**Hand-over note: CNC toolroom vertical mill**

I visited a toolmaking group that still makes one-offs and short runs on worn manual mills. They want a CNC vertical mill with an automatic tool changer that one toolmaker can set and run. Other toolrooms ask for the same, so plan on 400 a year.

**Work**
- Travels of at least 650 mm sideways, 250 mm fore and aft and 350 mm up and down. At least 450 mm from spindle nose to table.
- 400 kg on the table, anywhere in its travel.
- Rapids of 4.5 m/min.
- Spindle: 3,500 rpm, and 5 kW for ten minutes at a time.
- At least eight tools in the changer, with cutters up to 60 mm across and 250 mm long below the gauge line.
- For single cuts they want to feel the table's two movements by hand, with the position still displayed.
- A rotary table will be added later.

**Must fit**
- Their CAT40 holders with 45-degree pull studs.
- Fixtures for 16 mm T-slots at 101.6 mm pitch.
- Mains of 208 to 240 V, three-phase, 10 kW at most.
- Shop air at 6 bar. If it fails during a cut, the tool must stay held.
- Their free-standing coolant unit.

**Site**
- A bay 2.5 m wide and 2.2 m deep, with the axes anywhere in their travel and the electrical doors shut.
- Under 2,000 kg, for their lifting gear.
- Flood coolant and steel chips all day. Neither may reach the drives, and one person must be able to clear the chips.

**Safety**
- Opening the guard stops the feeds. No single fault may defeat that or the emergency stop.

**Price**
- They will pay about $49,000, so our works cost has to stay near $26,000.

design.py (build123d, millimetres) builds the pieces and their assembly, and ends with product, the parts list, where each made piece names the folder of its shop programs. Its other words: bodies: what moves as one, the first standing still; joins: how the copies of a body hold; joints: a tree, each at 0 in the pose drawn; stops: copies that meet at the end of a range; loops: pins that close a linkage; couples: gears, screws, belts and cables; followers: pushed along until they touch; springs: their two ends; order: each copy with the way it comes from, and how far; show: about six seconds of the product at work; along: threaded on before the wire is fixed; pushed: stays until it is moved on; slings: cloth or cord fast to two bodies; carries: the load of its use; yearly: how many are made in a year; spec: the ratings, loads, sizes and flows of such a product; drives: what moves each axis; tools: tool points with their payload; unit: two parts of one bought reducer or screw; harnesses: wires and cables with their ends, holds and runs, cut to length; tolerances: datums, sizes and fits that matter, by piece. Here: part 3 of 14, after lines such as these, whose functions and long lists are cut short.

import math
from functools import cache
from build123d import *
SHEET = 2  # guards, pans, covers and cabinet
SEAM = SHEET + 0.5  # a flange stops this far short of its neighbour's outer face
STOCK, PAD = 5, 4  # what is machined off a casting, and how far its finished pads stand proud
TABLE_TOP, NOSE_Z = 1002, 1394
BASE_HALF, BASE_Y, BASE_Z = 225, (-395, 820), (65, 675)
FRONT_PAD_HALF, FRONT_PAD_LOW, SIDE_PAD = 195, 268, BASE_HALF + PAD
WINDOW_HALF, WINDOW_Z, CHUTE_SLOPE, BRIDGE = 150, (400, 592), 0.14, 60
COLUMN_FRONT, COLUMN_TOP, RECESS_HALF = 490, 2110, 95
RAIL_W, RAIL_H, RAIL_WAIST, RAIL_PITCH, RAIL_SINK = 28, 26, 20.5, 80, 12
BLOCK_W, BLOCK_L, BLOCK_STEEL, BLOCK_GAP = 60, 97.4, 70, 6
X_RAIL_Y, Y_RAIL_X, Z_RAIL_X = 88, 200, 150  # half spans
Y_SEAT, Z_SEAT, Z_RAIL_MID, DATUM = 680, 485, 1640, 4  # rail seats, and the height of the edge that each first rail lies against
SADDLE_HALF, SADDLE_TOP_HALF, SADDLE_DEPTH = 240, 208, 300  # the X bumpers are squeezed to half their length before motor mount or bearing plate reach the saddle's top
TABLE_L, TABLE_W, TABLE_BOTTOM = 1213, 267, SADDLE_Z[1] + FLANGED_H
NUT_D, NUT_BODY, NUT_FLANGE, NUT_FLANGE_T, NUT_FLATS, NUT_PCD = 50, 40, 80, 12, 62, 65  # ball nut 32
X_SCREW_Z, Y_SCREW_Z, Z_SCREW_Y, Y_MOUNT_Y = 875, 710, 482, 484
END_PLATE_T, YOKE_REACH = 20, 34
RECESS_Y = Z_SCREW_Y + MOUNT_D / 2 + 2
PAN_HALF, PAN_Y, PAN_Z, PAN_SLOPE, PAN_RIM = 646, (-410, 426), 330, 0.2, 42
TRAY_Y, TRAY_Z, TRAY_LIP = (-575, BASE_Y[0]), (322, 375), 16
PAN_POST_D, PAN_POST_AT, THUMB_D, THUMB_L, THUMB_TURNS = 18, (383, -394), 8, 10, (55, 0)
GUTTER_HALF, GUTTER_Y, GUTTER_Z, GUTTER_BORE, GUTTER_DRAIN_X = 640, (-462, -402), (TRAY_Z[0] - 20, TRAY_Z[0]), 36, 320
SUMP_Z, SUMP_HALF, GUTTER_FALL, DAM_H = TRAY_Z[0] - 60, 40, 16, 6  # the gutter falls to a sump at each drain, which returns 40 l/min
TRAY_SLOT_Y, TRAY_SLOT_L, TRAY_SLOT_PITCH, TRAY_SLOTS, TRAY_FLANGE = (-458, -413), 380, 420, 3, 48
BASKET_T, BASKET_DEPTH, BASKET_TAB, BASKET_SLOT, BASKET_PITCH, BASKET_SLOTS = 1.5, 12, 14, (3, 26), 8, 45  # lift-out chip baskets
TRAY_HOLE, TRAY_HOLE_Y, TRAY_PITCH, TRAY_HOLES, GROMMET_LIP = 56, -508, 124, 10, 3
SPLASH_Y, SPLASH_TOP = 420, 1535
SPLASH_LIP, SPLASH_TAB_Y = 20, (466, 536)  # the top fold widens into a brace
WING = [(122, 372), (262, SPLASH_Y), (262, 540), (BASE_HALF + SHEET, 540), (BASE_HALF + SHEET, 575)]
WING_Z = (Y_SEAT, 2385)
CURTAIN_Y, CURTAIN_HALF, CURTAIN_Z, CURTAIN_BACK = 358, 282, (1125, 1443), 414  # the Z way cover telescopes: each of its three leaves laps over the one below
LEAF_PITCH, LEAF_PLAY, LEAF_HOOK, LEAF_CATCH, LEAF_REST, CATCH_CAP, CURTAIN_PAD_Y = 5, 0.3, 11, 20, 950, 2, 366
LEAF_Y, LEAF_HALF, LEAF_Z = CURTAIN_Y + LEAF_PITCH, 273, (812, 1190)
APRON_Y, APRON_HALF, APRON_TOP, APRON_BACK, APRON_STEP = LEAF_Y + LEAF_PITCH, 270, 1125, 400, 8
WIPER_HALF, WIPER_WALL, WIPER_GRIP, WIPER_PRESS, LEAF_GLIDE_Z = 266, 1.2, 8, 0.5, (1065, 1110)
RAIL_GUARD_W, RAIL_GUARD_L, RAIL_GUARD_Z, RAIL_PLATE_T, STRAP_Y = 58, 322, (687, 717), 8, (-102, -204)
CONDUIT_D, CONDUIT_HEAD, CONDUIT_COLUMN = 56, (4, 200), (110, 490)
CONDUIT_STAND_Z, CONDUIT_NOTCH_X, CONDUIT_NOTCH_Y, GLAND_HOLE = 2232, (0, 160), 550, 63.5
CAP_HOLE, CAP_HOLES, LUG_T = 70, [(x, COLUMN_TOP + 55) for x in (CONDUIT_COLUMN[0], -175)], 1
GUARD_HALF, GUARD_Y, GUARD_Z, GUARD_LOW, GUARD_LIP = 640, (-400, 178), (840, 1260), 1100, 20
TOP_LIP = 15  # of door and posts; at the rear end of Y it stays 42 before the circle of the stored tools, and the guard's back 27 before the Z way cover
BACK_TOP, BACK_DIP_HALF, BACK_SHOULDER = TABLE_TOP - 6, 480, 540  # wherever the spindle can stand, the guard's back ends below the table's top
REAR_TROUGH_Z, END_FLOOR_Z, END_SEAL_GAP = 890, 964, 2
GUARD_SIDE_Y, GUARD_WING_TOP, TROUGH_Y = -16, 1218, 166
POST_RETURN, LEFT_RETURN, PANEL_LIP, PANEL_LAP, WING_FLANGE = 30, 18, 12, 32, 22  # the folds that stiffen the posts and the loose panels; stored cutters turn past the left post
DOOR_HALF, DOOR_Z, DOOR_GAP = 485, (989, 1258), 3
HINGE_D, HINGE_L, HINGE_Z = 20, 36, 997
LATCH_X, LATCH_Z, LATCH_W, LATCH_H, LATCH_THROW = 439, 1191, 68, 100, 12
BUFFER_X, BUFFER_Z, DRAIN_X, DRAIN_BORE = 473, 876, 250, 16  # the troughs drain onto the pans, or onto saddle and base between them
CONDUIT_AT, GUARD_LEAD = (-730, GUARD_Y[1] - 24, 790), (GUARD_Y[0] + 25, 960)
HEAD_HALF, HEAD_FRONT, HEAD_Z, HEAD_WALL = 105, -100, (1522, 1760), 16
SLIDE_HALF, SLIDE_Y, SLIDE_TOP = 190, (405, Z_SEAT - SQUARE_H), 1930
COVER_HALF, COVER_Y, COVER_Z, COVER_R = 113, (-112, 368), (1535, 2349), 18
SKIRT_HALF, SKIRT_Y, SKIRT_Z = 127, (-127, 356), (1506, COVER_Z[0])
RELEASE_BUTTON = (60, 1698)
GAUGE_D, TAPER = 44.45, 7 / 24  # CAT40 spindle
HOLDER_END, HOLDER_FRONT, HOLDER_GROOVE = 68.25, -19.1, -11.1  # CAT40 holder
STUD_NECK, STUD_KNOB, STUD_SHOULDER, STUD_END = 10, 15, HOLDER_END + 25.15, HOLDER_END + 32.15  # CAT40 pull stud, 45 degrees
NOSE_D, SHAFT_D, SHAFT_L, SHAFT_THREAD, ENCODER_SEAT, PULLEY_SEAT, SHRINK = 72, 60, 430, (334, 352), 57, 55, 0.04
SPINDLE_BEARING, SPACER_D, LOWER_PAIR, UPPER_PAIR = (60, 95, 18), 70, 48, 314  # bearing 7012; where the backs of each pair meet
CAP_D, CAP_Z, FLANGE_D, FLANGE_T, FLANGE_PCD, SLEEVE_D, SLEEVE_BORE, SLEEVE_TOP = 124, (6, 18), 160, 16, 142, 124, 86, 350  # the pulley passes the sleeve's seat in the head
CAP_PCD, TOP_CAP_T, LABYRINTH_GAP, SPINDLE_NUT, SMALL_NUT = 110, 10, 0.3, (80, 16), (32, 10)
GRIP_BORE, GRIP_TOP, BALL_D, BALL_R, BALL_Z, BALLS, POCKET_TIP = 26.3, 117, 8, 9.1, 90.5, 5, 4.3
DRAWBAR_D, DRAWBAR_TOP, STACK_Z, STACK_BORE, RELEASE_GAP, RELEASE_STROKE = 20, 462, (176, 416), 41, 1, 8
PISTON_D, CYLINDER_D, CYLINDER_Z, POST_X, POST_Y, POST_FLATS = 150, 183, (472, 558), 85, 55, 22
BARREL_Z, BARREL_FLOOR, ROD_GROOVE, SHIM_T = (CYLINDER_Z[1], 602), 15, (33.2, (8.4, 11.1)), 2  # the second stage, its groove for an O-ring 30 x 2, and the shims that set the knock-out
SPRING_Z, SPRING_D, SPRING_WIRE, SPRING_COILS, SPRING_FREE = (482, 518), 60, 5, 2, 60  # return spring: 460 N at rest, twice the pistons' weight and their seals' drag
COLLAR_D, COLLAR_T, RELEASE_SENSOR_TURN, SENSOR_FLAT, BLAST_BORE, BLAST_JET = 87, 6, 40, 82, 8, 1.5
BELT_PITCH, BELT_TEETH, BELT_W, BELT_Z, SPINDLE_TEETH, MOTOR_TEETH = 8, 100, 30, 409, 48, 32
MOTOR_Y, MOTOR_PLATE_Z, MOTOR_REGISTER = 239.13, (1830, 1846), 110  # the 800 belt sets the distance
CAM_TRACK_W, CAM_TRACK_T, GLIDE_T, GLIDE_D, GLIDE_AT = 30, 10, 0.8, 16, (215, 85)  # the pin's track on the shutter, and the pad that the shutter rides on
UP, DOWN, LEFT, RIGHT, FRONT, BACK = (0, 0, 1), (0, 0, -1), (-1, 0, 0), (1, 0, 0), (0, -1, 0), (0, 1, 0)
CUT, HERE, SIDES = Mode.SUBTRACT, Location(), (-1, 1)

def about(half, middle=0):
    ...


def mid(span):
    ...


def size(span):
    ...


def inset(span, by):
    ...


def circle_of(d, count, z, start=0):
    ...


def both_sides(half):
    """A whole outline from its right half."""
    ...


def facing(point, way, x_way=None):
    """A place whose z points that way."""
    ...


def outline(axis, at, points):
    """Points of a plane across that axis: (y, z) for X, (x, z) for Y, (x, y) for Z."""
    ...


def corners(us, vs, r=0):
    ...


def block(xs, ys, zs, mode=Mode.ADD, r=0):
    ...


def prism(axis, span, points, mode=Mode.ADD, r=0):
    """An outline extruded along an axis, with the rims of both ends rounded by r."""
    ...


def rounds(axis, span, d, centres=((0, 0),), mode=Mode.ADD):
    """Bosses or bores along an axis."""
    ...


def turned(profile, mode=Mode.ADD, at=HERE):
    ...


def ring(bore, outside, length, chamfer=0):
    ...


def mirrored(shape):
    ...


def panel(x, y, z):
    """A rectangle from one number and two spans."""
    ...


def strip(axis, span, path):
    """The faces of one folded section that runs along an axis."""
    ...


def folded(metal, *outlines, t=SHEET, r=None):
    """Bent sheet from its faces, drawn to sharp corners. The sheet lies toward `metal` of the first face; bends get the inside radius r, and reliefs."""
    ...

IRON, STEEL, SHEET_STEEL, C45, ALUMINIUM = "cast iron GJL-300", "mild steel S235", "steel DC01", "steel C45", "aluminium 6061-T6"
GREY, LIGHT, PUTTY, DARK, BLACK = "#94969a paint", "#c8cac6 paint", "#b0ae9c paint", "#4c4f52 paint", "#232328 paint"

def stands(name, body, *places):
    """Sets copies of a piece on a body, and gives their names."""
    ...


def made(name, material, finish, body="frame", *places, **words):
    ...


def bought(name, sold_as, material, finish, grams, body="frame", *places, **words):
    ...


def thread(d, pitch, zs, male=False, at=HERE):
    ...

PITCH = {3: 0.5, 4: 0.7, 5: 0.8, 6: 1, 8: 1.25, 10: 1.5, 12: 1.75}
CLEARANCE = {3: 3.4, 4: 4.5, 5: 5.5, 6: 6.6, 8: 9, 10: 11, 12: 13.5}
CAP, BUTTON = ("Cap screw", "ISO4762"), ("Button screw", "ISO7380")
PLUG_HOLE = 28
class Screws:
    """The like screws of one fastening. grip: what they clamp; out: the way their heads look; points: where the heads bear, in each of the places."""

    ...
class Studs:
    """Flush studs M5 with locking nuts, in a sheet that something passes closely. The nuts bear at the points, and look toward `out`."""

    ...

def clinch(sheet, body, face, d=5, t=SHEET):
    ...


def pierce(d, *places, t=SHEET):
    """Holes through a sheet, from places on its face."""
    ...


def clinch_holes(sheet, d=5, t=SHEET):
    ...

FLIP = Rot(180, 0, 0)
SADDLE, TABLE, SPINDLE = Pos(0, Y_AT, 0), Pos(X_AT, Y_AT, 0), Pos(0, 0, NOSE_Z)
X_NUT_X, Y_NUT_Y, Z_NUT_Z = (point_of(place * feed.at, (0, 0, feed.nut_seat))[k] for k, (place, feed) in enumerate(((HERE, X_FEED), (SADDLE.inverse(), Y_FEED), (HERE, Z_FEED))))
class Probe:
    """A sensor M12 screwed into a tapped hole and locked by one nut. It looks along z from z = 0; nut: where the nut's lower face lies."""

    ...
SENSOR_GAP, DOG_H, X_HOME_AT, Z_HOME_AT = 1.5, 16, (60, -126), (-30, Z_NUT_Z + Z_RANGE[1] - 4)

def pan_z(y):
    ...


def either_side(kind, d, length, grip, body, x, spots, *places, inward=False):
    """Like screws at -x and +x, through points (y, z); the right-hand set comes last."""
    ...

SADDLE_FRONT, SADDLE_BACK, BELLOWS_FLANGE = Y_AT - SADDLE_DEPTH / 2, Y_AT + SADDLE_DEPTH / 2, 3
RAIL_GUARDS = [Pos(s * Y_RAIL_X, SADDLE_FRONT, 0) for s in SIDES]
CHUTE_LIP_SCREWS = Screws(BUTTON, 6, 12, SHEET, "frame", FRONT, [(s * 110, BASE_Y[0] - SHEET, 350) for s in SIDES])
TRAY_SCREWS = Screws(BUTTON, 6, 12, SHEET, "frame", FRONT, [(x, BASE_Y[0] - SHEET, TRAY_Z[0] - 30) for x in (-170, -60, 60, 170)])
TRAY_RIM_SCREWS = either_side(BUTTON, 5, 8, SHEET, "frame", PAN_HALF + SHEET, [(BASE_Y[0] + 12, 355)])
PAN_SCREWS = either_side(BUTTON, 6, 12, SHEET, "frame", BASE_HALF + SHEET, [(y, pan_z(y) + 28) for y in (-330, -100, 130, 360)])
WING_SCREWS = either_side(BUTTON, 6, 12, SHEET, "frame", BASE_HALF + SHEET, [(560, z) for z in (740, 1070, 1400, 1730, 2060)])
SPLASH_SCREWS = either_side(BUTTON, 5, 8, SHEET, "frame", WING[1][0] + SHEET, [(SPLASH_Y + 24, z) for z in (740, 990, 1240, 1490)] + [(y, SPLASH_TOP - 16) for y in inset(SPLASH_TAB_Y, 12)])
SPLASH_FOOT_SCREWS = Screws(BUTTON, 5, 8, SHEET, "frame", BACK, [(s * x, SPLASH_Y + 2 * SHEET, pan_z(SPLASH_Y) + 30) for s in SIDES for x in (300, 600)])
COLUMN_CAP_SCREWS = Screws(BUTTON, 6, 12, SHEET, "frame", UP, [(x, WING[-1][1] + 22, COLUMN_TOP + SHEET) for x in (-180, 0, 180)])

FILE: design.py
bought("Cap grommet", "open grommet for a 70 hole in 2 mm sheet", "rubber EPDM", "black rubber", 14, "frame", *(facing((x, WING[-1][1] + SEAM, z), BACK) for x, z in CAP_HOLES))
CAP_RIM_SCREWS = either_side(BUTTON, 5, 8, SHEET, "frame", WING[1][0], [(y, WING_Z[1] - 16) for y in (445, 515)])
APRON_SCREWS = Screws(BUTTON, 6, 12, SHEET, "frame", UP, [(s * 205, APRON_Y + 18, BASE_Z[1] + SHEET) for s in SIDES])
CURTAIN_SCREWS = Screws(BUTTON, 6, 12, SHEET, "head", DOWN, [(x, CURTAIN_PAD_Y + 20, HEAD_Z[0] - SHEET) for x in (-80, 0, 80)])
RAIL_GUARD_SCREWS = Screws(BUTTON, 6, 20, RAIL_PLATE_T, "saddle", FRONT, [(s * 13, -RAIL_PLATE_T, RAIL_GUARD_Z[1] + 30) for s in SIDES], *RAIL_GUARDS)
SCREW_BELLOWS_SCREWS = [Screws(BUTTON, 5, 12, BELLOWS_FLANGE, body, out, [(s * 72, y, 700) for s in SIDES]) for body, out, y in (("frame", BACK, BASE_Y[0] + BELLOWS_FLANGE), ("saddle", FRONT, SADDLE_FRONT - BELLOWS_FLANGE))]
WAY_BELLOWS_SPOTS = [(x, 786) for x in (-120, 0, 120)]
WAY_BELLOWS_SCREWS = Screws(BUTTON, 5, 12, BELLOWS_FLANGE, "saddle", BACK, outline("Y", SADDLE_BACK + BELLOWS_FLANGE, WAY_BELLOWS_SPOTS))
WAY_BELLOWS_STUDS = Studs(BELLOWS_FLANGE, "frame", FRONT, outline("Y", APRON_Y - BELLOWS_FLANGE, WAY_BELLOWS_SPOTS))
for side, rim, splash, cap in zip(("Left", "Right"), TRAY_RIM_SCREWS, SPLASH_SCREWS, CAP_RIM_SCREWS):
    rim.nuts(f"{side} chip pan")
    splash.nuts(f"{side} column cover")
    cap.nuts("Column cap")
SPLASH_FOOT_SCREWS.nuts("Left splash panel", "Right splash panel")
GREASE_HOLES = [facing((s * WING[1][0], Z_SEAT - 32, z), (s, 0, 0)) for s, z in zip(SIDES, (1720, 1640))]  # reach the nipples of the Z axis
GUTTER_DRAINS = [(s * GUTTER_DRAIN_X, mid(GUTTER_Y)) for s in SIDES]  # for the hoses to the coolant tank
GUTTER_LINE = both_sides([(GUTTER_HALF, GUTTER_Z[1]), (GUTTER_HALF, SUMP_Z + GUTTER_FALL), (GUTTER_DRAIN_X + SUMP_HALF, SUMP_Z), (GUTTER_DRAIN_X - SUMP_HALF, SUMP_Z), (FRONT_PAD_HALF + 5, GUTTER_Z[0])])
BASKET_X = [(k - (TRAY_SLOTS - 1) / 2) * TRAY_SLOT_PITCH for k in range(TRAY_SLOTS)]
PAN_UP = (0, -PAN_SLOPE, 1)
PAN_POSTS = [facing((s * PAN_POST_AT[0], PAN_POST_AT[1], pan_z(PAN_POST_AT[1])), PAN_UP, RIGHT) for s in SIDES]  # a wing screw draws the front edge of each pan down on the tray
PAN_POST_H = (pan_z(PAN_POST_AT[1]) - TRAY_Z[0] - SHEET) * math.hypot(1, PAN_SLOPE)


@cache
def make_right_chip_pan():
    front, back = PAN_Y[0], SPLASH_Y + 2 * SHEET

    def rim(x, y0, y1, high):
        return [(x, y0, pan_z(y0)), (x, y1, pan_z(y1)), (x, y1, pan_z(y1) + high), (x, y0, pan_z(y0) + high)]

    with BuildPart() as pan:
        folded(UP, *strip("X", (BASE_HALF, PAN_HALF), [(front, pan_z(front)), (back, pan_z(back))]),
               rim(PAN_HALF, front, back - SEAM, PAN_RIM), rim(BASE_HALF, BASE_Y[0] + 12, SPLASH_Y - 1, 50),
               panel(inset((BASE_HALF, PAN_HALF), SEAM), back, (pan_z(back), pan_z(back) + PAN_RIM + 4)))
        pierce(CLEARANCE[THUMB_D], PAN_POSTS[1] * FLIP)
        PAN_SCREWS[1].drill()
        SPLASH_FOOT_SCREWS.drill()
        clinch_holes("Right chip pan")
    return pan.part


def make_left_chip_pan():
    return mirrored(make_right_chip_pan())


def make_tool_tray():
    """The shelf in front of the pans; toolholders hang in its holes. Its floor reaches back under both pans, and their coolant falls through the baskets in its slots."""
    half, (front, back), (floor, top) = PAN_HALF + SHEET, TRAY_Y, TRAY_Z
    ear, notch = back + 28, BASE_HALF + 1
    with BuildPart() as tray:
        folded(UP, outline("Z", floor, both_sides([(half, front), (half, ear), (notch, ear), (notch, back - SHEET)])),
               panel(about(half - SEAM), front, TRAY_Z), panel(about(FRONT_PAD_HALF - 5), back - SHEET, (floor - TRAY_FLANGE, floor)),
               *(outline("X", s * half, [(front, floor), (ear, floor), (ear, top - 6), (PAN_Y[0] - 4, top - 6), (PAN_Y[0] - 4, top), (front, top)]) for s in SIDES),
               *(panel((s * notch, s * (half - SEAM)), ear, (floor, floor + 14)) for s in SIDES),
               panel(about(half - SEAM), (front, front + TRAY_LIP), top))
        rounds("Z", (floor, floor + SHEET), TRAY_HOLE, TRAY_SPOTS, CUT)
        for x in BASKET_X:
            prism("Z", (floor, floor + SHEET), corners(about(TRAY_SLOT_L / 2, x), TRAY_SLOT_Y, 2), CUT)
        for screws in (TRAY_SCREWS, *TRAY_RIM_SCREWS):
            screws.drill()
    return tray.part


def make_tray_gutter():
    """The floor and ends of the gutter; in the middle it rises over the tray's screws."""
    with BuildPart() as gutter:
        folded(LEFT, *strip("Y", inset(GUTTER_Y, SHEET), GUTTER_LINE))
        rounds("Z", (SUMP_Z, SUMP_Z + SHEET), GUTTER_BORE, GUTTER_DRAINS, CUT)
    return gutter.part


def make_gutter_side():
    with BuildPart() as side:
        prism("Y", (0, SHEET), GUTTER_LINE)
    return side.part


def make_chip_basket():
    """Hangs in a slot of the tray by two tabs; z = 0 is the tray's floor."""
    end, half, floor, (wide, long) = TRAY_SLOT_L / 2 - 2, size(TRAY_SLOT_Y) / 2 - 0.5, -BASKET_DEPTH, BASKET_SLOT
    ys = about(half - BASKET_T - 0.5)
    with BuildPart() as basket:
        folded(UP, panel(about(end), about(half), floor), *(panel(about(end), s * half, (floor, 0)) for s in SIDES),
               *(face for s in SIDES for face in strip("Y", ys, [(s * end, floor), (s * end, 0), (s * (end + BASKET_TAB), 0)])), t=BASKET_T)
        with BuildSketch(Plane.XY.offset(floor)):
            with GridLocations(BASKET_PITCH, 0, BASKET_SLOTS, 1):
                SlotOverall(long, wide, rotation=90)
        extrude(amount=BASKET_T, mode=CUT)
    return basket.part


def make_tray_dam():
    """Carries the tray's rear rim on round the base."""
    with BuildPart() as dam:
        folded(RIGHT, *strip("Z", (0, DAM_H), both_sides([(BASE_HALF + 1, TRAY_Y[1] + 24), (BASE_HALF + 1, GUTTER_Y[1])])))
    return dam.part


def make_gutter_spigot():
    return ring(GUTTER_BORE, GUTTER_BORE + 2 * SHEET, 30)


def make_tray_gusset():
    """Props the gutter against the tray's flange."""
    back, foot = TRAY_Y[1] - SHEET, TRAY_Z[0] - TRAY_FLANGE
    with BuildPart() as gusset:
        prism("X", about(2), [(GUTTER_Y[0] + 4, GUTTER_Z[0]), (GUTTER_Y[0] + 4, GUTTER_Z[0] - 5), (back - 6, foot), (back, foot), (back, GUTTER_Z[0])])
    return gusset.part


def make_pan_post():
    """Stands square to the pan; its foot is sawn to lie on the tray."""
    with BuildPart() as post:
        turned(corners((THUMB_D, PAN_POST_D), (-2 * PAN_POST_H, 0)))
        split(bisect_by=Plane((0, 0, -PAN_POST_H), z_dir=(0, PAN_SLOPE, 1)))
    return post.part


def make_wing_screw():
    with BuildPart() as screw:
        turned([(0, -THUMB_L), (THUMB_D, -THUMB_L, 0.8), (THUMB_D, 0), (16, 0), (12.5, 10, 1), (0, 10)])
        prism("Y", about(1.5), both_sides([(7, 1), (21, 12, 5), (15, 22, 4), (4, 9)]))
    return screw.part


def make_tray_grommet():
    neck, under = TRAY_HOLE - 0.1, -SHEET - 0.1
    with BuildPart() as grommet:
        turned([(46, GROMMET_LIP), (68, GROMMET_LIP), (70, 0), (neck, 0), (neck, under), (neck + 1.1, under), (neck - 1, -10), (neck - 3, -10), (neck - 3, 0), (46, 0)])
    return grommet.part


def make_chute_lip():
    """Its lower edge kicks the coolant out over the tray's dam."""
    face, edge = BASE_Y[0], TRAY_Z[0] + SHEET + DAM_H
    with BuildPart() as lip:
        folded(FRONT, *strip("X", about(WINDOW_HALF), [(face, WINDOW_Z[0]), (face, edge + 8), (face - 16, edge)]))
        CHUTE_LIP_SCREWS.drill()
    return lip.part


HOLDER_FLANGE = [(63.5, HOLDER_FRONT), (63.5, -15.1), (56.25, -13), (56.25, -9.2), (63.5, -7.1), (63.5, -3.2)]  # CAT40 holder, from the gauge line


def make_toolholder():
    """CAT40 holder for a 20 mm shank, with its pull stud; z runs from the gauge line toward the stud."""
    end, cone = HOLDER_END, (STUD_KNOB - STUD_NECK) / 2
    with BuildPart() as holder:
        turned([(0, 10), (20, 10), (20, -35), (GAUGE_D, -35), (GAUGE_D, HOLDER_FRONT), *HOLDER_FLANGE, (GAUGE_D, -3.2), (GAUGE_D, 0), (GAUGE_D - TAPER * end, end),
                (22, end), (22, end + 3), (STUD_NECK, end + 4), (STUD_NECK, STUD_SHOULDER - cone), (STUD_KNOB, STUD_SHOULDER), (STUD_KNOB, STUD_END, 1.5), (0, STUD_END)])
        for xs in ((25, 40), (-40, -22.8)):
            block(xs, about(8.1), (HOLDER_FRONT, -3.2), CUT)
    return holder.part


def column_cover(side, name):
    k = SIDES.index(side)
    with BuildPart() as cover:
        folded(BACK, *strip("Z", WING_Z, [(side * x, y) for x, y in WING]))
        pierce(PLUG_HOLE, GREASE_HOLES[k], *OPENINGS.get(name, ()))
        WING_SCREWS[k].drill()
        CAP_RIM_SCREWS[k].drill()
        clinch_holes(name)
    return cover.part


def make_right_column_cover():
    return column_cover(1, "Right column cover")


def make_left_column_cover():
    return column_cover(-1, "Left column cover")


def make_column_cap():
    """Closes the room of the Z motor from above and behind."""
    (inner, nose), (outer, shoulder), (_, heel), back, top = *WING[:3], WING[-1][1] + SEAM, WING_Z[1] + SEAM
    half = BASE_HALF - 1
    with BuildPart() as cap:
        folded(DOWN, outline("Z", top, both_sides([(inner, nose), (outer - SHEET, shoulder), (outer - SHEET, heel), (half, heel), (half, back)])),
               *strip("X", about(half), [(back, top), (back, COLUMN_TOP + SHEET), (back + 36, COLUMN_TOP + SHEET)]),
               *(panel(s * (outer - SHEET), (shoulder + 8, heel - 8), (top - 32, top)) for s in SIDES))
        prism("Z", (top - SHEET, top), corners(CONDUIT_NOTCH_X, (nose - 50, CONDUIT_NOTCH_Y), 45), CUT)  # the conduit rises and falls here
        rounds("Y", (back - SHEET, back), CAP_HOLE, CAP_HOLES, CUT)  # cables on to the cabinet
        COLUMN_CAP_SCREWS.drill()
        clinch_holes("Column cap")
    return cap.part


def make_conduit_stand():
    """Carries the fixed end of the head's conduit, beside the Z motor."""
    (x, y), back = CONDUIT_COLUMN, WING[-1][1] + SEAM - 2 * SHEET
    with BuildPart() as stand:
        folded(DOWN, *strip("X", about(50, x), [(y - 48, CONDUIT_STAND_Z), (back, CONDUIT_STAND_Z), (back, CONDUIT_STAND_Z + 40)]),
               *(panel(side, (y - 48, back - 2 * SEAM), (CONDUIT_STAND_Z - 20, CONDUIT_STAND_Z)) for side in about(50, x)))
        rounds("Z", about(SHEET, CONDUIT_STAND_Z), GLAND_HOLE, [CONDUIT_COLUMN], CUT)
    return stand.part


def make_cap_grommet():
    with BuildPart() as grommet:
        turned(corners(about(6, CAP_HOLE), (-SHEET - 2, 2), 1))
        turned(corners((CAP_HOLE, CAP_HOLE + 6), (-SHEET, 0)), CUT)
    return grommet.part

@cache
def make_right_splash_panel():
    inner, outer, foot = WING[1][0], PAN_HALF - SEAM, pan_z(SPLASH_Y) + 6
    lip, (near, far) = SPLASH_Y + SPLASH_LIP, SPLASH_TAB_Y
    with BuildPart() as splash:
        folded(BACK, outline("Y", SPLASH_Y, [(BASE_HALF + 3, foot), (outer, foot), (outer, SPLASH_TOP), (inner, SPLASH_TOP), (inner, WING_Z[0] - 1), (BASE_HALF + 3, WING_Z[0] - 1)]),
               panel(inner, (SPLASH_Y, SPLASH_Y + 40), (WING_Z[0] + 10, SPLASH_TOP - SEAM)),
               panel(outer, (SPLASH_Y, lip), (foot + 110, SPLASH_TOP - SEAM)),
               outline("Z", SPLASH_TOP, [(inner + 6, SPLASH_Y), (outer - 6, SPLASH_Y), (outer - 6, lip), (inner + 12, far), (inner, far), (inner, near), (inner + 6, near)]),
               panel(inner, SPLASH_TAB_Y, (SPLASH_TOP - 28, SPLASH_TOP)))
        SPLASH_SCREWS[1].drill()
        clinch_holes("Right splash panel")
    return splash.part


def make_left_splash_panel():
    with BuildPart() as splash:
        add(mirrored(make_right_splash_panel()))
        openings("Left splash panel")
        pierce(UNION_D + 0.5, UNIONS[1])
    return splash.part


def make_apron():
    """The fixed lowest leaf of the Z way cover. Its flanges guide the middle leaf, which rests on their steps."""
    foot, step = BASE_Z[1], APRON_BACK + APRON_STEP
    flange = [(APRON_Y, foot), (step, foot), (step, LEAF_REST), (APRON_BACK, LEAF_REST), (APRON_BACK, APRON_TOP), (APRON_Y, APRON_TOP)]
    with BuildPart() as apron:
        folded(BACK, panel(about(APRON_HALF), APRON_Y, (foot, APRON_TOP)),
               *(panel((s * 155, s * BASE_HALF), (APRON_Y, APRON_Y + 34), foot) for s in SIDES), *(outline("X", s * APRON_HALF, flange) for s in SIDES))
        prism("Y", about(SHEET, APRON_Y), corners(about(45), (BASE_Z[1] - 30, Y_SCREW_Z + 43), 20), CUT)
        APRON_SCREWS.drill()
        WAY_BELLOWS_STUDS.punch()
    return apron.part


def make_cover_leaf():
    """The middle leaf hooks behind the apron's flanges; the Z way cover lifts it by two ears."""
    (bottom, top), back, ear = LEAF_Z, APRON_BACK + LEAF_PLAY + SHEET, LEAF_Z[1] - LEAF_CATCH
    flange = [(LEAF_Y, LEAF_REST), (back, LEAF_REST), (back, ear), (CURTAIN_BACK + SHEET, ear), (CURTAIN_BACK + SHEET, top), (LEAF_Y, top)]
    with BuildPart() as leaf:
        folded(BACK, outline("Y", LEAF_Y, both_sides([(WIPER_HALF, bottom), (WIPER_HALF, LEAF_REST), (LEAF_HALF, LEAF_REST), (LEAF_HALF, top)])),
               *(outline("X", s * LEAF_HALF, flange) for s in SIDES), *(panel((s * (LEAF_HALF - LEAF_HOOK), s * LEAF_HALF), back, (LEAF_REST, ear - SHEET)) for s in SIDES))
    return leaf.part


def make_cover_wiper():
    """Sits on a leaf's lower edge, whose face lies on y = 0; its lip wipes the next leaf."""
    wall, lip = WIPER_WALL, LEAF_PITCH + WIPER_PRESS
    with BuildPart() as wiper:
        prism("X", about(WIPER_HALF), [(-wall, WIPER_GRIP), (-wall, -wall), (lip, -5), (lip, -3.5), (SHEET + wall, 0), (SHEET + wall, WIPER_GRIP)])
        block(about(WIPER_HALF), (0, SHEET), (0, WIPER_GRIP), CUT)
    return wiper.part


def make_catch_cap():
    """Cushions the top edge of a tab, which lies on z = 0."""
    with BuildPart() as cap:
        prism("X", about(3), corners(about(SHEET / 2 + WIPER_WALL), (-WIPER_GRIP, CATCH_CAP), 1))
        block(about(3), about(SHEET / 2), (-WIPER_GRIP, 0), CUT)
    return cap.part


def make_glide_pad():
    with BuildPart() as glide:
        rounds("Z", (0, GLIDE_T), GLIDE_D)
    return glide.part


def make_z_way_cover():
    """The top leaf hangs from the head; two tabs at its foot reach behind the middle leaf."""
    neck, top, tab = HEAD_HALF, HEAD_Z[0], (CURTAIN_Z[0], CURTAIN_Z[0] + LEAF_CATCH - CATCH_CAP)
    with BuildPart() as cover:
        folded(BACK, outline("Y", CURTAIN_Y, both_sides([(CURTAIN_HALF, CURTAIN_Z[0]), (CURTAIN_HALF, CURTAIN_Z[1]), (neck, CURTAIN_Z[1]), (neck, top)])),
               panel(about(neck), (CURTAIN_Y, CURTAIN_PAD_Y + 34), top), *(panel(s * CURTAIN_HALF, (CURTAIN_Y, CURTAIN_BACK), CURTAIN_Z) for s in SIDES),
               *(panel((s * (CURTAIN_HALF - LEAF_HOOK), s * CURTAIN_HALF), CURTAIN_BACK, tab) for s in SIDES))
        CURTAIN_SCREWS.drill()
    return cover.part


def make_rail_guard():
    """Reaches out from the saddle over the front of a Y rail."""
    half, ys = RAIL_GUARD_W / 2, (-RAIL_GUARD_L, -RAIL_PLATE_T)
    with BuildPart() as guard:
        folded(DOWN, panel(about(half), ys, RAIL_GUARD_Z[1]), *(panel(s * half, ys, RAIL_GUARD_Z) for s in SIDES), panel(about(half - SEAM), -RAIL_GUARD_L, RAIL_GUARD_Z))
        prism("Y", about(SHEET, -RAIL_GUARD_L), corners(about(RAIL_W / 2 + 1), (Y_SEAT, Y_SEAT + RAIL_H + 1), 1), CUT)  # scrapes the rail
    return guard.part


def make_rail_guard_plate():
    with BuildPart() as plate:
        prism("Y", (-RAIL_PLATE_T, 0), both_sides([(RAIL_W / 2 + 3, Y_SEAT + RAIL_H + 3, 2), (RAIL_W / 2 + 3, RAIL_GUARD_Z[0]), (RAIL_GUARD_W / 2, RAIL_GUARD_Z[0]), (RAIL_GUARD_W / 2, RAIL_GUARD_Z[1] + 44, 5)]))
        RAIL_GUARD_SCREWS.drill()
    return plate.part


def make_rail_guard_strap():
    with BuildPart() as strap:
        block(about(RAIL_GUARD_W / 2 - 4), about(7), (0, SHEET))
    return strap.part


def bellows(ys, half, top, folds, flange, screws, fold=20, wall=2.5):
    """A concertina that is open below, with a flange (half width, top) at each end."""
    low, (y0, y1) = Y_SEAT + 6, inset(ys, BELLOWS_FLANGE)

    def zigzag(step_in):
        dents = [(y0 + k * (y1 - y0) / (2 * folds), step_in + (fold - wall) * (k % 2)) for k in range(2 * folds + 1)]
        with BuildPart() as lump:
            prism("Z", (low, top), both_sides([(half - dent, y) for y, dent in dents]))
            prism("X", about(half), [(y1, low), (y0, low), *((y, top - dent) for y, dent in dents)], Mode.INTERSECT)
        return lump.part

    with BuildPart() as cover:
        add(zigzag(0))
        add(zigzag(wall), mode=CUT)
        for span in ((ys[0], y0), (y1, ys[1])):
            prism("Y", span, both_sides([(half - fold, top - fold), (half - fold, low), (flange[0], low), flange]))
        for ends in screws:
            ends.drill()
    return cover.part


def make_screw_bellows():
    return bellows((BASE_Y[0], SADDLE_FRONT), 64, 756, 14, (80, 756), SCREW_BELLOWS_SCREWS)


def make_way_bellows():
    return bellows((SADDLE_BACK, APRON_Y), SADDLE_HALF, 778, 11, (SADDLE_HALF, 794), [WAY_BELLOWS_SCREWS, WAY_BELLOWS_STUDS], fold=21)


TRAY_SPOTS = [((k - (TRAY_HOLES - 1) / 2) * TRAY_PITCH, TRAY_HOLE_Y) for k in range(TRAY_HOLES)]
for side in ("Right", "Left"):
    made(f"{side} chip pan", SHEET_STEEL, PUTTY, "frame", HERE)
    made(f"{side} column cover", SHEET_STEEL, GREY, "frame", HERE)
    made(f"{side} splash panel", SHEET_STEEL, "#b4b5ad paint", "frame", HERE)
made("Tool tray", SHEET_STEEL, PUTTY, "frame", HERE)
made("Tray gutter", SHEET_STEEL, PUTTY, "frame", HERE)
made("Gutter side", SHEET_STEEL, PUTTY, "frame", Pos(0, GUTTER_Y[0], 0), Pos(0, GUTTER_Y[1] - SHEET, 0))
made("Tray dam", SHEET_STEEL, PUTTY, "frame", Pos(0, 0, TRAY_Z[0] + SHEET))
made("Chip basket", SHEET_STEEL, PUTTY, "frame", *(Pos(x, mid(TRAY_SLOT_Y), TRAY_Z[0] + SHEET) for x in BASKET_X))
made("Gutter spigot", STEEL, PUTTY, "frame", *(Pos(*spot, SUMP_Z) * FLIP for spot in GUTTER_DRAINS))
made("Tray gusset", STEEL, PUTTY, "frame", *(Pos(s * (FRONT_PAD_HALF - 10), 0, 0) for s in SIDES))
made("Pan post", STEEL, PUTTY, "frame", *PAN_POSTS, threads=[thread(THUMB_D, PITCH[THUMB_D], (0, -PAN_POST_H))])
bought("Wing screw", "wing screw DIN 316 M8 x 10", "steel", "zinc steel", 20, "frame", *(post * Pos(0, 0, SHEET) * Rot(0, 0, turn) for post, turn in zip(PAN_POSTS, THUMB_TURNS)),
       threads=[thread(THUMB_D, PITCH[THUMB_D], (0, -THUMB_L), True)])
made("Chute lip", SHEET_STEEL, "#7c7e80 paint", "frame", HERE)
made("Column cap", SHEET_STEEL, GREY, "frame", HERE)
made("Conduit stand", SHEET_STEEL, GREY, "frame", HERE)
made("Apron", SHEET_STEEL, "#8d91a0 paint", "frame", HERE)
made("Cover leaf", SHEET_STEEL, "#8d91a0 paint", "cover leaf", HERE)
made("Z way cover", SHEET_STEEL, "#74747c paint", "head", HERE)
bought("Cover wiper", f"push-on edge wiper for 2 mm sheet, {2 * WIPER_HALF} long", "rubber NBR", "dark grey rubber", 22, "head", Pos(0, CURTAIN_Y, CURTAIN_Z[0]))
stands("Cover wiper", "cover leaf", Pos(0, LEAF_Y, LEAF_Z[0]))
bought("Catch cap", "push-on edge profile for 2 mm sheet, 6 long", "PA6", "black plastic", 0.2, "head",
       *(Pos(s * (CURTAIN_HALF - LEAF_HOOK + 3), CURTAIN_BACK - SHEET / 2, CURTAIN_Z[0] + LEAF_CATCH - CATCH_CAP) for s in SIDES))
bought("Glide pad", "self-adhesive glide pad 16 x 0.8", "UHMW-PE", "white plastic", 0.15)
LEAF_GLIDES = [stands("Glide pad", "frame", *(facing((s * APRON_HALF, mid((APRON_Y, APRON_BACK)), z), (s, 0, 0)) for z in LEAF_GLIDE_Z)) for s in SIDES]
made("Rail guard", SHEET_STEEL, "#34363a paint", "saddle", *RAIL_GUARDS)
made("Rail guard plate", STEEL, "#34363a paint", "saddle", *RAIL_GUARDS)
made("Rail guard strap", "stainless steel 304", "stainless steel", "saddle", *(guard * Pos(0, y, RAIL_GUARD_Z[1]) for guard in RAIL_GUARDS for y in STRAP_Y))
bought("Screw bellows", "bellows way cover 128 x 70, 14 folds, 62 to 450 long", "rubber coated fabric", "black rubber", 380, "frame", HERE, flexible=True)
bought("Way bellows", "bellows way cover 480 x 92, 11 folds, 50 to 380 long", "rubber coated fabric", "black rubber", 1100, "frame", HERE, flexible=True)
bought("Toolholder", "CAT40 end mill holder 20 mm, stub, with pull stud", "case-hardening steel", "dark grey steel", 950, "frame", Pos(*TRAY_SPOTS[0], TRAY_Z[0] + SHEET + GROMMET_LIP - 3.2) * FLIP, prop=True)
bought("Tray grommet", "snap bushing for a 56 hole, bore 46", "PA6", "black plastic", 12, "frame", *(Pos(*spot, TRAY_Z[0] + SHEET) for spot in TRAY_SPOTS))

# ---------------------------------------------------------------- table guard
GUARD_FRONT, HINGE_Y = GUARD_Y[0], GUARD_Y[0] - HINGE_D / 2
TROUGH_SCREWS = [Screws(BUTTON, 6, 12, SHEET, "table", (0, s, 0), [(k * 280, s * (TABLE_W / 2 + SHEET), TABLE_BOTTOM + 36) for k in range(-2, 3)], TABLE) for s in SIDES]
HINGES = [TABLE * facing((s * (DOOR_HALF + DOOR_GAP / 2), HINGE_Y, HINGE_Z), (-s, 0, 0), BACK) for s in SIDES]
LATCHES = [TABLE * facing((s * LATCH_X, GUARD_FRONT, LATCH_Z), FRONT, (s, 0, 0)) for s in SIDES]
LAP_Z, WING_X = GUARD_LOW - PANEL_LAP / 2, GUARD_HALF - 2 * SHEET
LAP_SPOTS, RETURN_SPOTS = [(y, LAP_Z) for y in (-340, -200, -60)], [(GUARD_FRONT + POST_RETURN - 11, z) for z in (1160, 1232)]
SIDE_PANEL_SCREWS = Screws(BUTTON, 5, 8, SHEET, "table", RIGHT, outline("X", GUARD_HALF, LAP_SPOTS + RETURN_SPOTS), TABLE)
WING_STUD = Studs(SHEET, "table", FRONT, [(WING_X - WING_FLANGE + 8, GUARD_Y[1] - 2 * SHEET, LAP_Z)], TABLE)
GUARD_WING_SCREWS = Screws(BUTTON, 5, 8, SHEET, "table", RIGHT, [(GUARD_HALF - SHEET, GUARD_SIDE_Y - 12, z) for z in (1120, 1160, 1200)], TABLE)
BUFFERS = [TABLE * facing((s * BUFFER_X, GUARD_FRONT, BUFFER_Z), FRONT) for s in SIDES]
SIDE_PANEL_SCREWS.nuts("Guard side panel")
GUARD_WING_SCREWS.nuts("Guard wing")
for place in BUFFERS:
    clinch("Guard front", "table", place)
DRAIN_SPOTS = [(s * DRAIN_X, GUARD_Y[1] - 14) for s in SIDES]
TABLE_ENDS = [TABLE * Rot(0, 0, turn) for turn in (180, 0)]


def make_guard_front():
    """The posts beside the door are folded back at the top and down their outer edges."""
    (bottom, top), post, sill = GUARD_Z, DOOR_HALF + DOOR_GAP, DOOR_Z[0] - DOOR_GAP
    with BuildPart() as front:
        folded(BACK, outline("Y", GUARD_FRONT, both_sides([(GUARD_HALF, bottom), (GUARD_HALF, top), (post, top), (post, sill)])),
               *(panel((s * post, s * GUARD_HALF), (GUARD_FRONT, GUARD_FRONT + TOP_LIP), top) for s in SIDES), *(panel(s * GUARD_HALF, (GUARD_FRONT, GUARD_FRONT + fold), (GUARD_LOW, top - SEAM)) for s, fold in zip(SIDES, (LEFT_RETURN, POST_RETURN))))
        rounds("X", (0, GUARD_HALF), CLEARANCE[5], RETURN_SPOTS, CUT)  # only the right post carries a side panel
        clinch_holes("Guard front")
    return front.part


def make_front_trough():
    """From the table's flank, over the saddle's edge, down to the floor and out."""
    flank, outer, floor = -TABLE_W / 2, GUARD_FRONT + SHEET, GUARD_Z[0]
    path = [(flank, END_FLOOR_Z), (flank, TABLE_BOTTOM + 16), (-TROUGH_Y, TABLE_BOTTOM - 12), (-TROUGH_Y, floor), (outer, floor), (outer, floor + GUARD_LIP)]
    with BuildPart() as part:
        folded(FRONT, *strip("X", about(GUARD_HALF - SHEET), path))
        rounds("Z", about(SHEET, floor), 20, [(s * DRAIN_X, -TROUGH_Y - 30) for s in SIDES], CUT)
        TROUGH_SCREWS[0].drill()
    return part.part


def make_rear_trough():
    """Its floor passes over the saddle, and is welded to the guard's back."""
    flank = TABLE_W / 2
    with BuildPart() as part:
        folded(BACK, *strip("X", about(GUARD_HALF - SHEET), [(flank, END_FLOOR_Z), (flank, REAR_TROUGH_Z), (GUARD_Y[1] - SHEET, REAR_TROUGH_Z)]))
        rounds("Z", about(SHEET, REAR_TROUGH_Z), DRAIN_BORE, DRAIN_SPOTS, CUT)
        TROUGH_SCREWS[1].drill()
    return part.part


def make_end_floor():
    """Lies under the mouths of the T-slots, and sheds their coolant into both troughs."""
    with BuildPart() as floor:
        block((TABLE_L / 2 + END_SEAL_GAP, GUARD_HALF - SHEET), about(TABLE_W / 2 + 8), (END_FLOOR_Z, END_FLOOR_Z + SHEET))
    return floor.part


def make_end_seal():
    """Sits on the end floor's edge, and presses on the table's end face."""
    edge, zs = TABLE_L / 2 + END_SEAL_GAP, (END_FLOOR_Z, END_FLOOR_Z + SHEET)
    with BuildPart() as seal:
        prism("Y", about(TABLE_W / 2), corners((edge - 2.5, edge + 6), inset(zs, -1.5), 1))
        block((edge, edge + 6), about(TABLE_W / 2), zs, CUT)
    return seal.part


def make_guard_back():
    """Only its ends rise above the table, so that cutters and overhanging work pass over it."""
    y, half = GUARD_Y[1], GUARD_HALF - SHEET
    with BuildPart() as back:
        folded(FRONT, outline("Y", y, both_sides([(half, GUARD_Z[0]), (half, GUARD_LOW), (BACK_SHOULDER, GUARD_LOW), (BACK_DIP_HALF, BACK_TOP)])),
               panel(about(BACK_DIP_HALF - SHEET), (y - PANEL_LIP, y), BACK_TOP))
        WING_STUD.punch()
    return back.part


def make_drain_spigot():
    return ring(DRAIN_BORE, DRAIN_BORE + 2 * SHEET, 25)


def make_guard_end():
    with BuildPart() as end:
        block(about(SHEET / 2), (GUARD_FRONT + SHEET, GUARD_Y[1]), (GUARD_Z[0], GUARD_LOW))
        prism("X", about(SHEET), corners(about(54), (GUARD_Z[0] - 20, X_SCREW_Z + 54), 6), CUT)  # for the motor, or the handwheel's hub
        rounds("X", about(SHEET), CLEARANCE[5], LAP_SPOTS, CUT)
        openings("Guard end")
    return end.part


def make_conduit_bracket():
    """Its leg and the cheek behind it are both welded to the guard."""
    (x, y, z), wall, top = CONDUIT_AT, -GUARD_HALF, GUARD_Z[0] + 60
    front, back, tip = y - 23, GUARD_Y[1], x - 24
    with BuildPart() as bracket:
        folded(UP, panel((tip, wall), (front, back), z), panel(wall, (front, back - SEAM), (z, top)), outline("Y", back, [(tip, z), (wall, z), (wall, top), (wall - 12, top), (tip, z + 14)]))
        openings("Conduit bracket")
    return bracket.part


def make_guard_side_panel():
    """Screwed to the end wall, the post and the wing; lips stiffen its top and its rear edge."""
    x, top = GUARD_HALF - SHEET, GUARD_Z[1] - SEAM
    with BuildPart() as side:
        folded(LEFT, *strip("Y", (GUARD_FRONT + 5, GUARD_SIDE_Y), [(x, GUARD_LOW - PANEL_LAP), (x, top), (x - PANEL_LIP, top)]),
               panel((x, x + PANEL_LIP), GUARD_SIDE_Y, (GUARD_LOW + SEAM, top - 3 * SHEET)))
        GUARD_WING_SCREWS.drill()
        clinch_holes("Guard side panel")
    return side.part


def make_guard_wing():
    front, back, foot, lip, flange = GUARD_SIDE_Y - 26, GUARD_Y[1] - SHEET, GUARD_LOW - PANEL_LAP, WING_X - PANEL_LIP, WING_X - WING_FLANGE
    with BuildPart() as wing:
        folded(LEFT, panel(WING_X, (front, back), (foot, GUARD_WING_TOP)), outline("Y", back, [(WING_X, foot), (WING_X, GUARD_WING_TOP), (lip, GUARD_WING_TOP), (flange, GUARD_LOW), (flange, foot)]),
               panel((lip, WING_X), (front, back - 3 * SHEET), GUARD_WING_TOP))
        WING_STUD.drill()
        clinch_holes("Guard wing")
    return wing.part


def make_guard_door():
    with BuildPart() as door:
        folded(BACK, *strip("X", about(DOOR_HALF), [(GUARD_FRONT, DOOR_Z[0]), (GUARD_FRONT, DOOR_Z[1]), (GUARD_FRONT + TOP_LIP, DOOR_Z[1])]))
        for s in SIDES:
            prism("Y", about(SHEET, GUARD_FRONT), corners(about(LATCH_W / 2 + 0.1, s * LATCH_X), about(LATCH_H / 2 + 0.1, LATCH_Z), 4), CUT)
    return door.part


def make_door_stop():
    with BuildPart() as stop:
        prism("Y", (0, SHEET), corners(about(18), about(40), 3))
    return stop.part


def hinge_barrel(span, side):
    """A teardrop along z; its welding land looks toward +x."""
    rounds("Z", span, HINGE_D)
    block((0, HINGE_D / 2), (0, side * HINGE_D / 2), span)


def make_hinge_pin_half():
    with BuildPart() as half:
        hinge_barrel((-HINGE_L - 1.5, -1.5), 1)
        turned([(0, -1.5), (16, -1.5), (16, 1.45), (10, 1.45), (10, 26), (0, 26)])
    return half.part


def make_hinge_socket_half():
    with BuildPart() as half:
        hinge_barrel((1.5, HINGE_L + 1.5), -1)
        rounds("Z", (1.5, 28), 10.1, mode=CUT)
    return half.part


def make_latch_case():
    """A flush cup that snaps into the door from behind; its bolt leaves toward +x, behind the post."""
    xs, ys = about(LATCH_W / 2), about(LATCH_H / 2)
    with BuildPart() as case:
        prism("Z", (-SHEET, 3), corners(xs, ys, 4))
        prism("Z", (-SHEET - 3, -SHEET), corners(inset(xs, -4), inset(ys, -4), 6))
        block(inset(xs, 5), inset(ys, 5), (-18, 0))
        prism("X", about(12), both_sides([(ys[1] + 0.6, 0.1), (ys[1], 3)]))  # barbs
        block(inset(xs, 8), inset(ys, 8), (-15.5, 3), CUT)
        block((0, xs[1] + 4), about(15.2), (-8.4, -SHEET), CUT)
    return case.part


def make_latch_bolt():
    wall, tip = LATCH_W / 2 - 8, DOOR_HALF + DOOR_GAP + 7 - LATCH_X
    with BuildPart() as bolt:
        block((LATCH_THROW - wall, wall), about(LATCH_H / 2 - 8.2), (-15.4, 1))
        block((LATCH_THROW - wall + 4, wall - 5), about(LATCH_H / 2 - 12), (-12, 1), CUT)  # finger well
        prism("Y", about(15), [(wall, -8.2), (tip - 8, -8.2), (tip, -SHEET - 1), (tip, -SHEET - 0.2), (wall, -SHEET - 0.2)])  # bevelled, so that the door slams
    return bolt.part


def make_door_buffer():
    with BuildPart() as buffer:
        turned([(0, -6), (5, -6), (5, 0), (24, 0), (22, HINGE_D - 3), (16, HINGE_D), (0, HINGE_D)])
    return buffer.part


made("Guard front", SHEET_STEEL, "#838381 paint", "table", TABLE)
made("Guard door", SHEET_STEEL, "#838381 paint", "guard door", TABLE)
for name in ("Front trough", "Rear trough", "Guard back", "Guard side panel", "Guard wing"):
    made(name, SHEET_STEEL, GREY, "table", TABLE)
made("Guard end", SHEET_STEEL, GREY, "table", *(TABLE * Pos(s * (GUARD_HALF - SHEET / 2), 0, 0) for s in SIDES))
made("Conduit bracket", SHEET_STEEL, GREY, "table", TABLE)
made("Door stop", SHEET_STEEL, GREY, "table", *(TABLE * Pos(s * (DOOR_HALF + 6), GUARD_FRONT + SHEET, 1095) for s in SIDES))
made("Drain spigot", STEEL, GREY, "table", *(TABLE * Pos(*spot, REAR_TROUGH_Z) * FLIP for spot in DRAIN_SPOTS))
made("End floor", SHEET_STEEL, GREY, "table", *TABLE_ENDS)
bought("End seal", "rubber edge trim 8.5 x 5 for 2 mm sheet, 267 long", "rubber NBR", "black rubber", 10, "table", *TABLE_ENDS)
bought("Hinge pin half", "weld-on barrel hinge 20 x 75", STEEL, BLACK, 105, "table", *HINGES)
bought("Hinge socket half", "weld-on barrel hinge 20 x 75", STEEL, BLACK, 75, "guard door", *HINGES)
bought("Latch case", "flush slide latch 68 x 100, sprung bolt, snap-in", "PA6", "black plastic", 45, "guard door", *LATCHES)
bought("Latch bolt", "flush slide latch 68 x 100, sprung bolt, snap-in", "PA6", "#26282e plastic", 30, "left latch", LATCHES[0])
stands("Latch bolt", "right latch", LATCHES[1])
bought("Door buffer", "rubber buffer 24 x 20, stud M5", "rubber", "dark grey rubber", 14, "table", *BUFFERS, threads=[thread(5, 0.8, (0, -6), True)])

# The door's interlock: a coded switch behind the right post, and its magnet behind the door
INTERLOCK, INTERLOCK_PAD_T, INTERLOCK_Z = (26, 36, 13), 6, 1031
INTERLOCKS = {body: TABLE * facing((DOOR_HALF + DOOR_GAP / 2 + s * (INTERLOCK[0] / 2 + 2), GUARD_FRONT + SHEET + INTERLOCK_PAD_T, INTERLOCK_Z), BACK, LEFT) for s, body in zip(SIDES, ("guard door", "table"))}
INTERLOCK_SCREWS = [Screws(BUTTON, 4, 10, 5, body, UP, [(0, s * 11, 5) for s in SIDES], place) for body, place in INTERLOCKS.items()]


def make_interlock_pad():
    with BuildPart() as pad:
        prism("Z", (-INTERLOCK_PAD_T, 0), corners(about(INTERLOCK[0] / 2), about(INTERLOCK[1] / 2), 2))
        INTERLOCK_SCREWS[0].tap()
    return pad.part


def make_interlock_switch():
    with BuildPart() as case:
        prism("Z", (0, INTERLOCK[2]), corners(about(INTERLOCK[0] / 2), about(INTERLOCK[1] / 2), 2))
        INTERLOCK_SCREWS[0].drill(sunk=INTERLOCK[2])
    return case.part


make_interlock_magnet = make_interlock_switch

made("Interlock pad", STEEL, GREY, "guard door", INTERLOCKS["guard door"])
stands("Interlock pad", "table", INTERLOCKS["table"])
bought("Interlock magnet", "coded magnet 36 x 26 x 13 for a safety switch", "PA6", "red plastic", 22, "guard door", INTERLOCKS["guard door"])
bought("Interlock switch", "coded magnetic safety switch 36 x 26 x 13, 2 NC, 24 V", "PA6", "red plastic", 18, "table", INTERLOCKS["table"])

# ---------------------------------------------------------------- head and spindle
FLANGE_Z = (HEAD_Z[0] - NOSE_Z - FLANGE_T, HEAD_Z[0] - NOSE_Z)
BEARING_W, POSTS, PULLEY_HALF, PULLEY_HUB = SPINDLE_BEARING[2], [(a * POST_X, b * POST_Y) for a in SIDES for b in SIDES], 20, 34
MOTOR = facing((0, MOTOR_Y, MOTOR_PLATE_Z[1]), DOWN, RIGHT)  # shaft down, terminal box to the front
BELT = SPINDLE * facing((0, 0, BELT_Z), UP, BACK)
BALL_POCKETS = [Rot(0, 0, 360 * k / BALLS) * facing((BALL_R, 0, BALL_Z), RIGHT) for k in range(BALLS)]
ENCODER_Z, LID_T, PISTON_T, ROD_D, CYLINDER_FLOOR = HEAD_Z[1] - NOSE_Z + 4, 14, 20, 30, 18
PULLER_HOLES, ENCODER_SCREW = [(s * 42, 0) for s in SIDES], facing((ENCODER_SEAT / 2 + 5.98, 0, -4), RIGHT)
MOTOR_EYES = [(a * 66, b * 102) for a in SIDES for b in SIDES]
CARTRIDGE_SCREWS = Screws(CAP, 8, 25, 8, "head", DOWN, circle_of(FLANGE_PCD, 6, FLANGE_Z[1] - 8), SPINDLE)
NOSE_CAP_SCREWS = Screws(CAP, 5, 16, 6, "head", DOWN, circle_of(CAP_PCD, 6, CAP_Z[1] - 6, 30), SPINDLE)
TOP_CAP_SCREWS = Screws(CAP, 5, 16, 5, "head", UP, circle_of(CAP_PCD, 4, SLEEVE_TOP + 5, 45), SPINDLE)
MOTOR_SCREWS = Screws(CAP, 8, 20, 7, "head", UP, circle_of(130, 4, 7, 45), MOTOR)  # IEC 100 B14 input
MOTOR_PLATE_SCREWS = Screws(CAP, 10, 35, size(MOTOR_PLATE_Z), "head", UP, [(a * 93, MOTOR_Y + b * 100, MOTOR_PLATE_Z[1]) for a in SIDES for b in SIDES])
CYLINDER_SCREWS = Screws(CAP, 10, 35, CYLINDER_FLOOR + SHIM_T, "head", UP, [(*post, CYLINDER_Z[0] + CYLINDER_FLOOR) for post in POSTS], SPINDLE)
LID_SCREWS = Screws(CAP, 6, 70, size(BARREL_Z) + LID_T, "head", UP, circle_of(PISTON_D + 17, 8, BARREL_Z[1] + LID_T, 22.5), SPINDLE)
SENSOR_WALL, SENSOR_FLAT_Z = SENSOR_FLAT - COLLAR_D / 2 - SENSOR_GAP, about(21, SPRING_Z[1] + (COLLAR_T - RELEASE_STROKE) / 2)
RELEASE_SENSORS = [Probe("head", SPINDLE * Rot(0, 0, s * RELEASE_SENSOR_TURN) * facing((0, COLLAR_D / 2 + SENSOR_GAP, SPRING_Z[1] + COLLAR_T / 2 - down), FRONT), -SENSOR_WALL - 4, SENSOR_WALL)
                   for s, down in zip(SIDES, (0, RELEASE_STROKE))]  # see the piston's collar: tool clamped, tool released
READ_HEAD_SCREWS = Screws(CAP, 4, 25, 18, "head", UP, [(s * 14, -66, ENCODER_Z + 14) for s in SIDES], SPINDLE)
COVER_SPOTS, SKIRT_SPOTS = [(-40, 1570), (330, 1570), (-40, 1730), (330, 1790)], [(s * 86, y) for s in SIDES for y in (-76, 320)]
COVER_SCREWS = either_side(BUTTON, 6, 12, SHEET, "head", COVER_HALF, COVER_SPOTS)
COVER_LID_SCREWS = either_side(BUTTON, 5, 8, SHEET, "head", COVER_HALF, [(y, COVER_Z[1] - 18) for y in (-60, 135, 330)])
SKIRT_SCREWS = Screws(BUTTON, 6, 12, SHEET, "head", DOWN, [(*spot, SKIRT_Z[0]) for spot in SKIRT_SPOTS])
for screws in COVER_LID_SCREWS:
    screws.nuts("Head lid")


Z_DATUM, SLIDE_Z, HEAD_ROOMS, CORED_BORE = -Z_RAIL_X - BLOCK_W / 2, (HEAD_Z[0], SLIDE_TOP + 1), ((84, 230), (244, SLIDE_Y[0] - 8)), SLEEVE_D - 2 * STOCK
COVER_RIBS, HEAD_WINDOWS = sorted({y for y, _ in COVER_SPOTS}), [corners(about(55), (low + 20, high - 36), 20) for low, high in HEAD_ROOMS]

HEAD_FACES = [  # the left blocks lie against a datum edge
    (BACK, (Z_DATUM, -90), SLIDE_Y[1], SLIDE_Z), (BACK, (90, SLIDE_HALF + STOCK), SLIDE_Y[1], SLIDE_Z),
    (UP, about(50), (SLIDE_Y[1], RECESS_Y + STOCK), Z_NUT_Z), (BACK, about(50), Z_SCREW_Y + YOKE_REACH, about(NUT_BODY + 2, Z_NUT_Z)),
    (UP, about(HEAD_HALF), (HEAD_FRONT, 78), HEAD_Z[1]), (UP, about(HEAD_HALF + STOCK), (100, 366), MOTOR_PLATE_Z[0]),
    (DOWN, about(HEAD_HALF), (CURTAIN_PAD_Y - 6, SLIDE_Y[0]), HEAD_Z[0]), *((DOWN, about(20, x), about(20, y), SKIRT_Z[0] + SHEET) for x, y in SKIRT_SPOTS),
    *(((s, 0, 0), s * (COVER_HALF - SHEET), about(22, y), (HEAD_Z[0], MOTOR_PLATE_Z[0])) for s in SIDES for y in COVER_RIBS),
]
NUT_WINDOW = corners(about(50), (Z_NUT_Z + 10, SLIDE_TOP - 35), 12)  # reaches the ball nut's screws
BUTTON_ROOM, BUTTON_ROOM_Y = corners(about(14, RELEASE_BUTTON[0]), (RELEASE_BUTTON[1] - 20, HEAD_Z[1] + 20), 10), HEAD_FRONT + 22  # for the release button and its lead
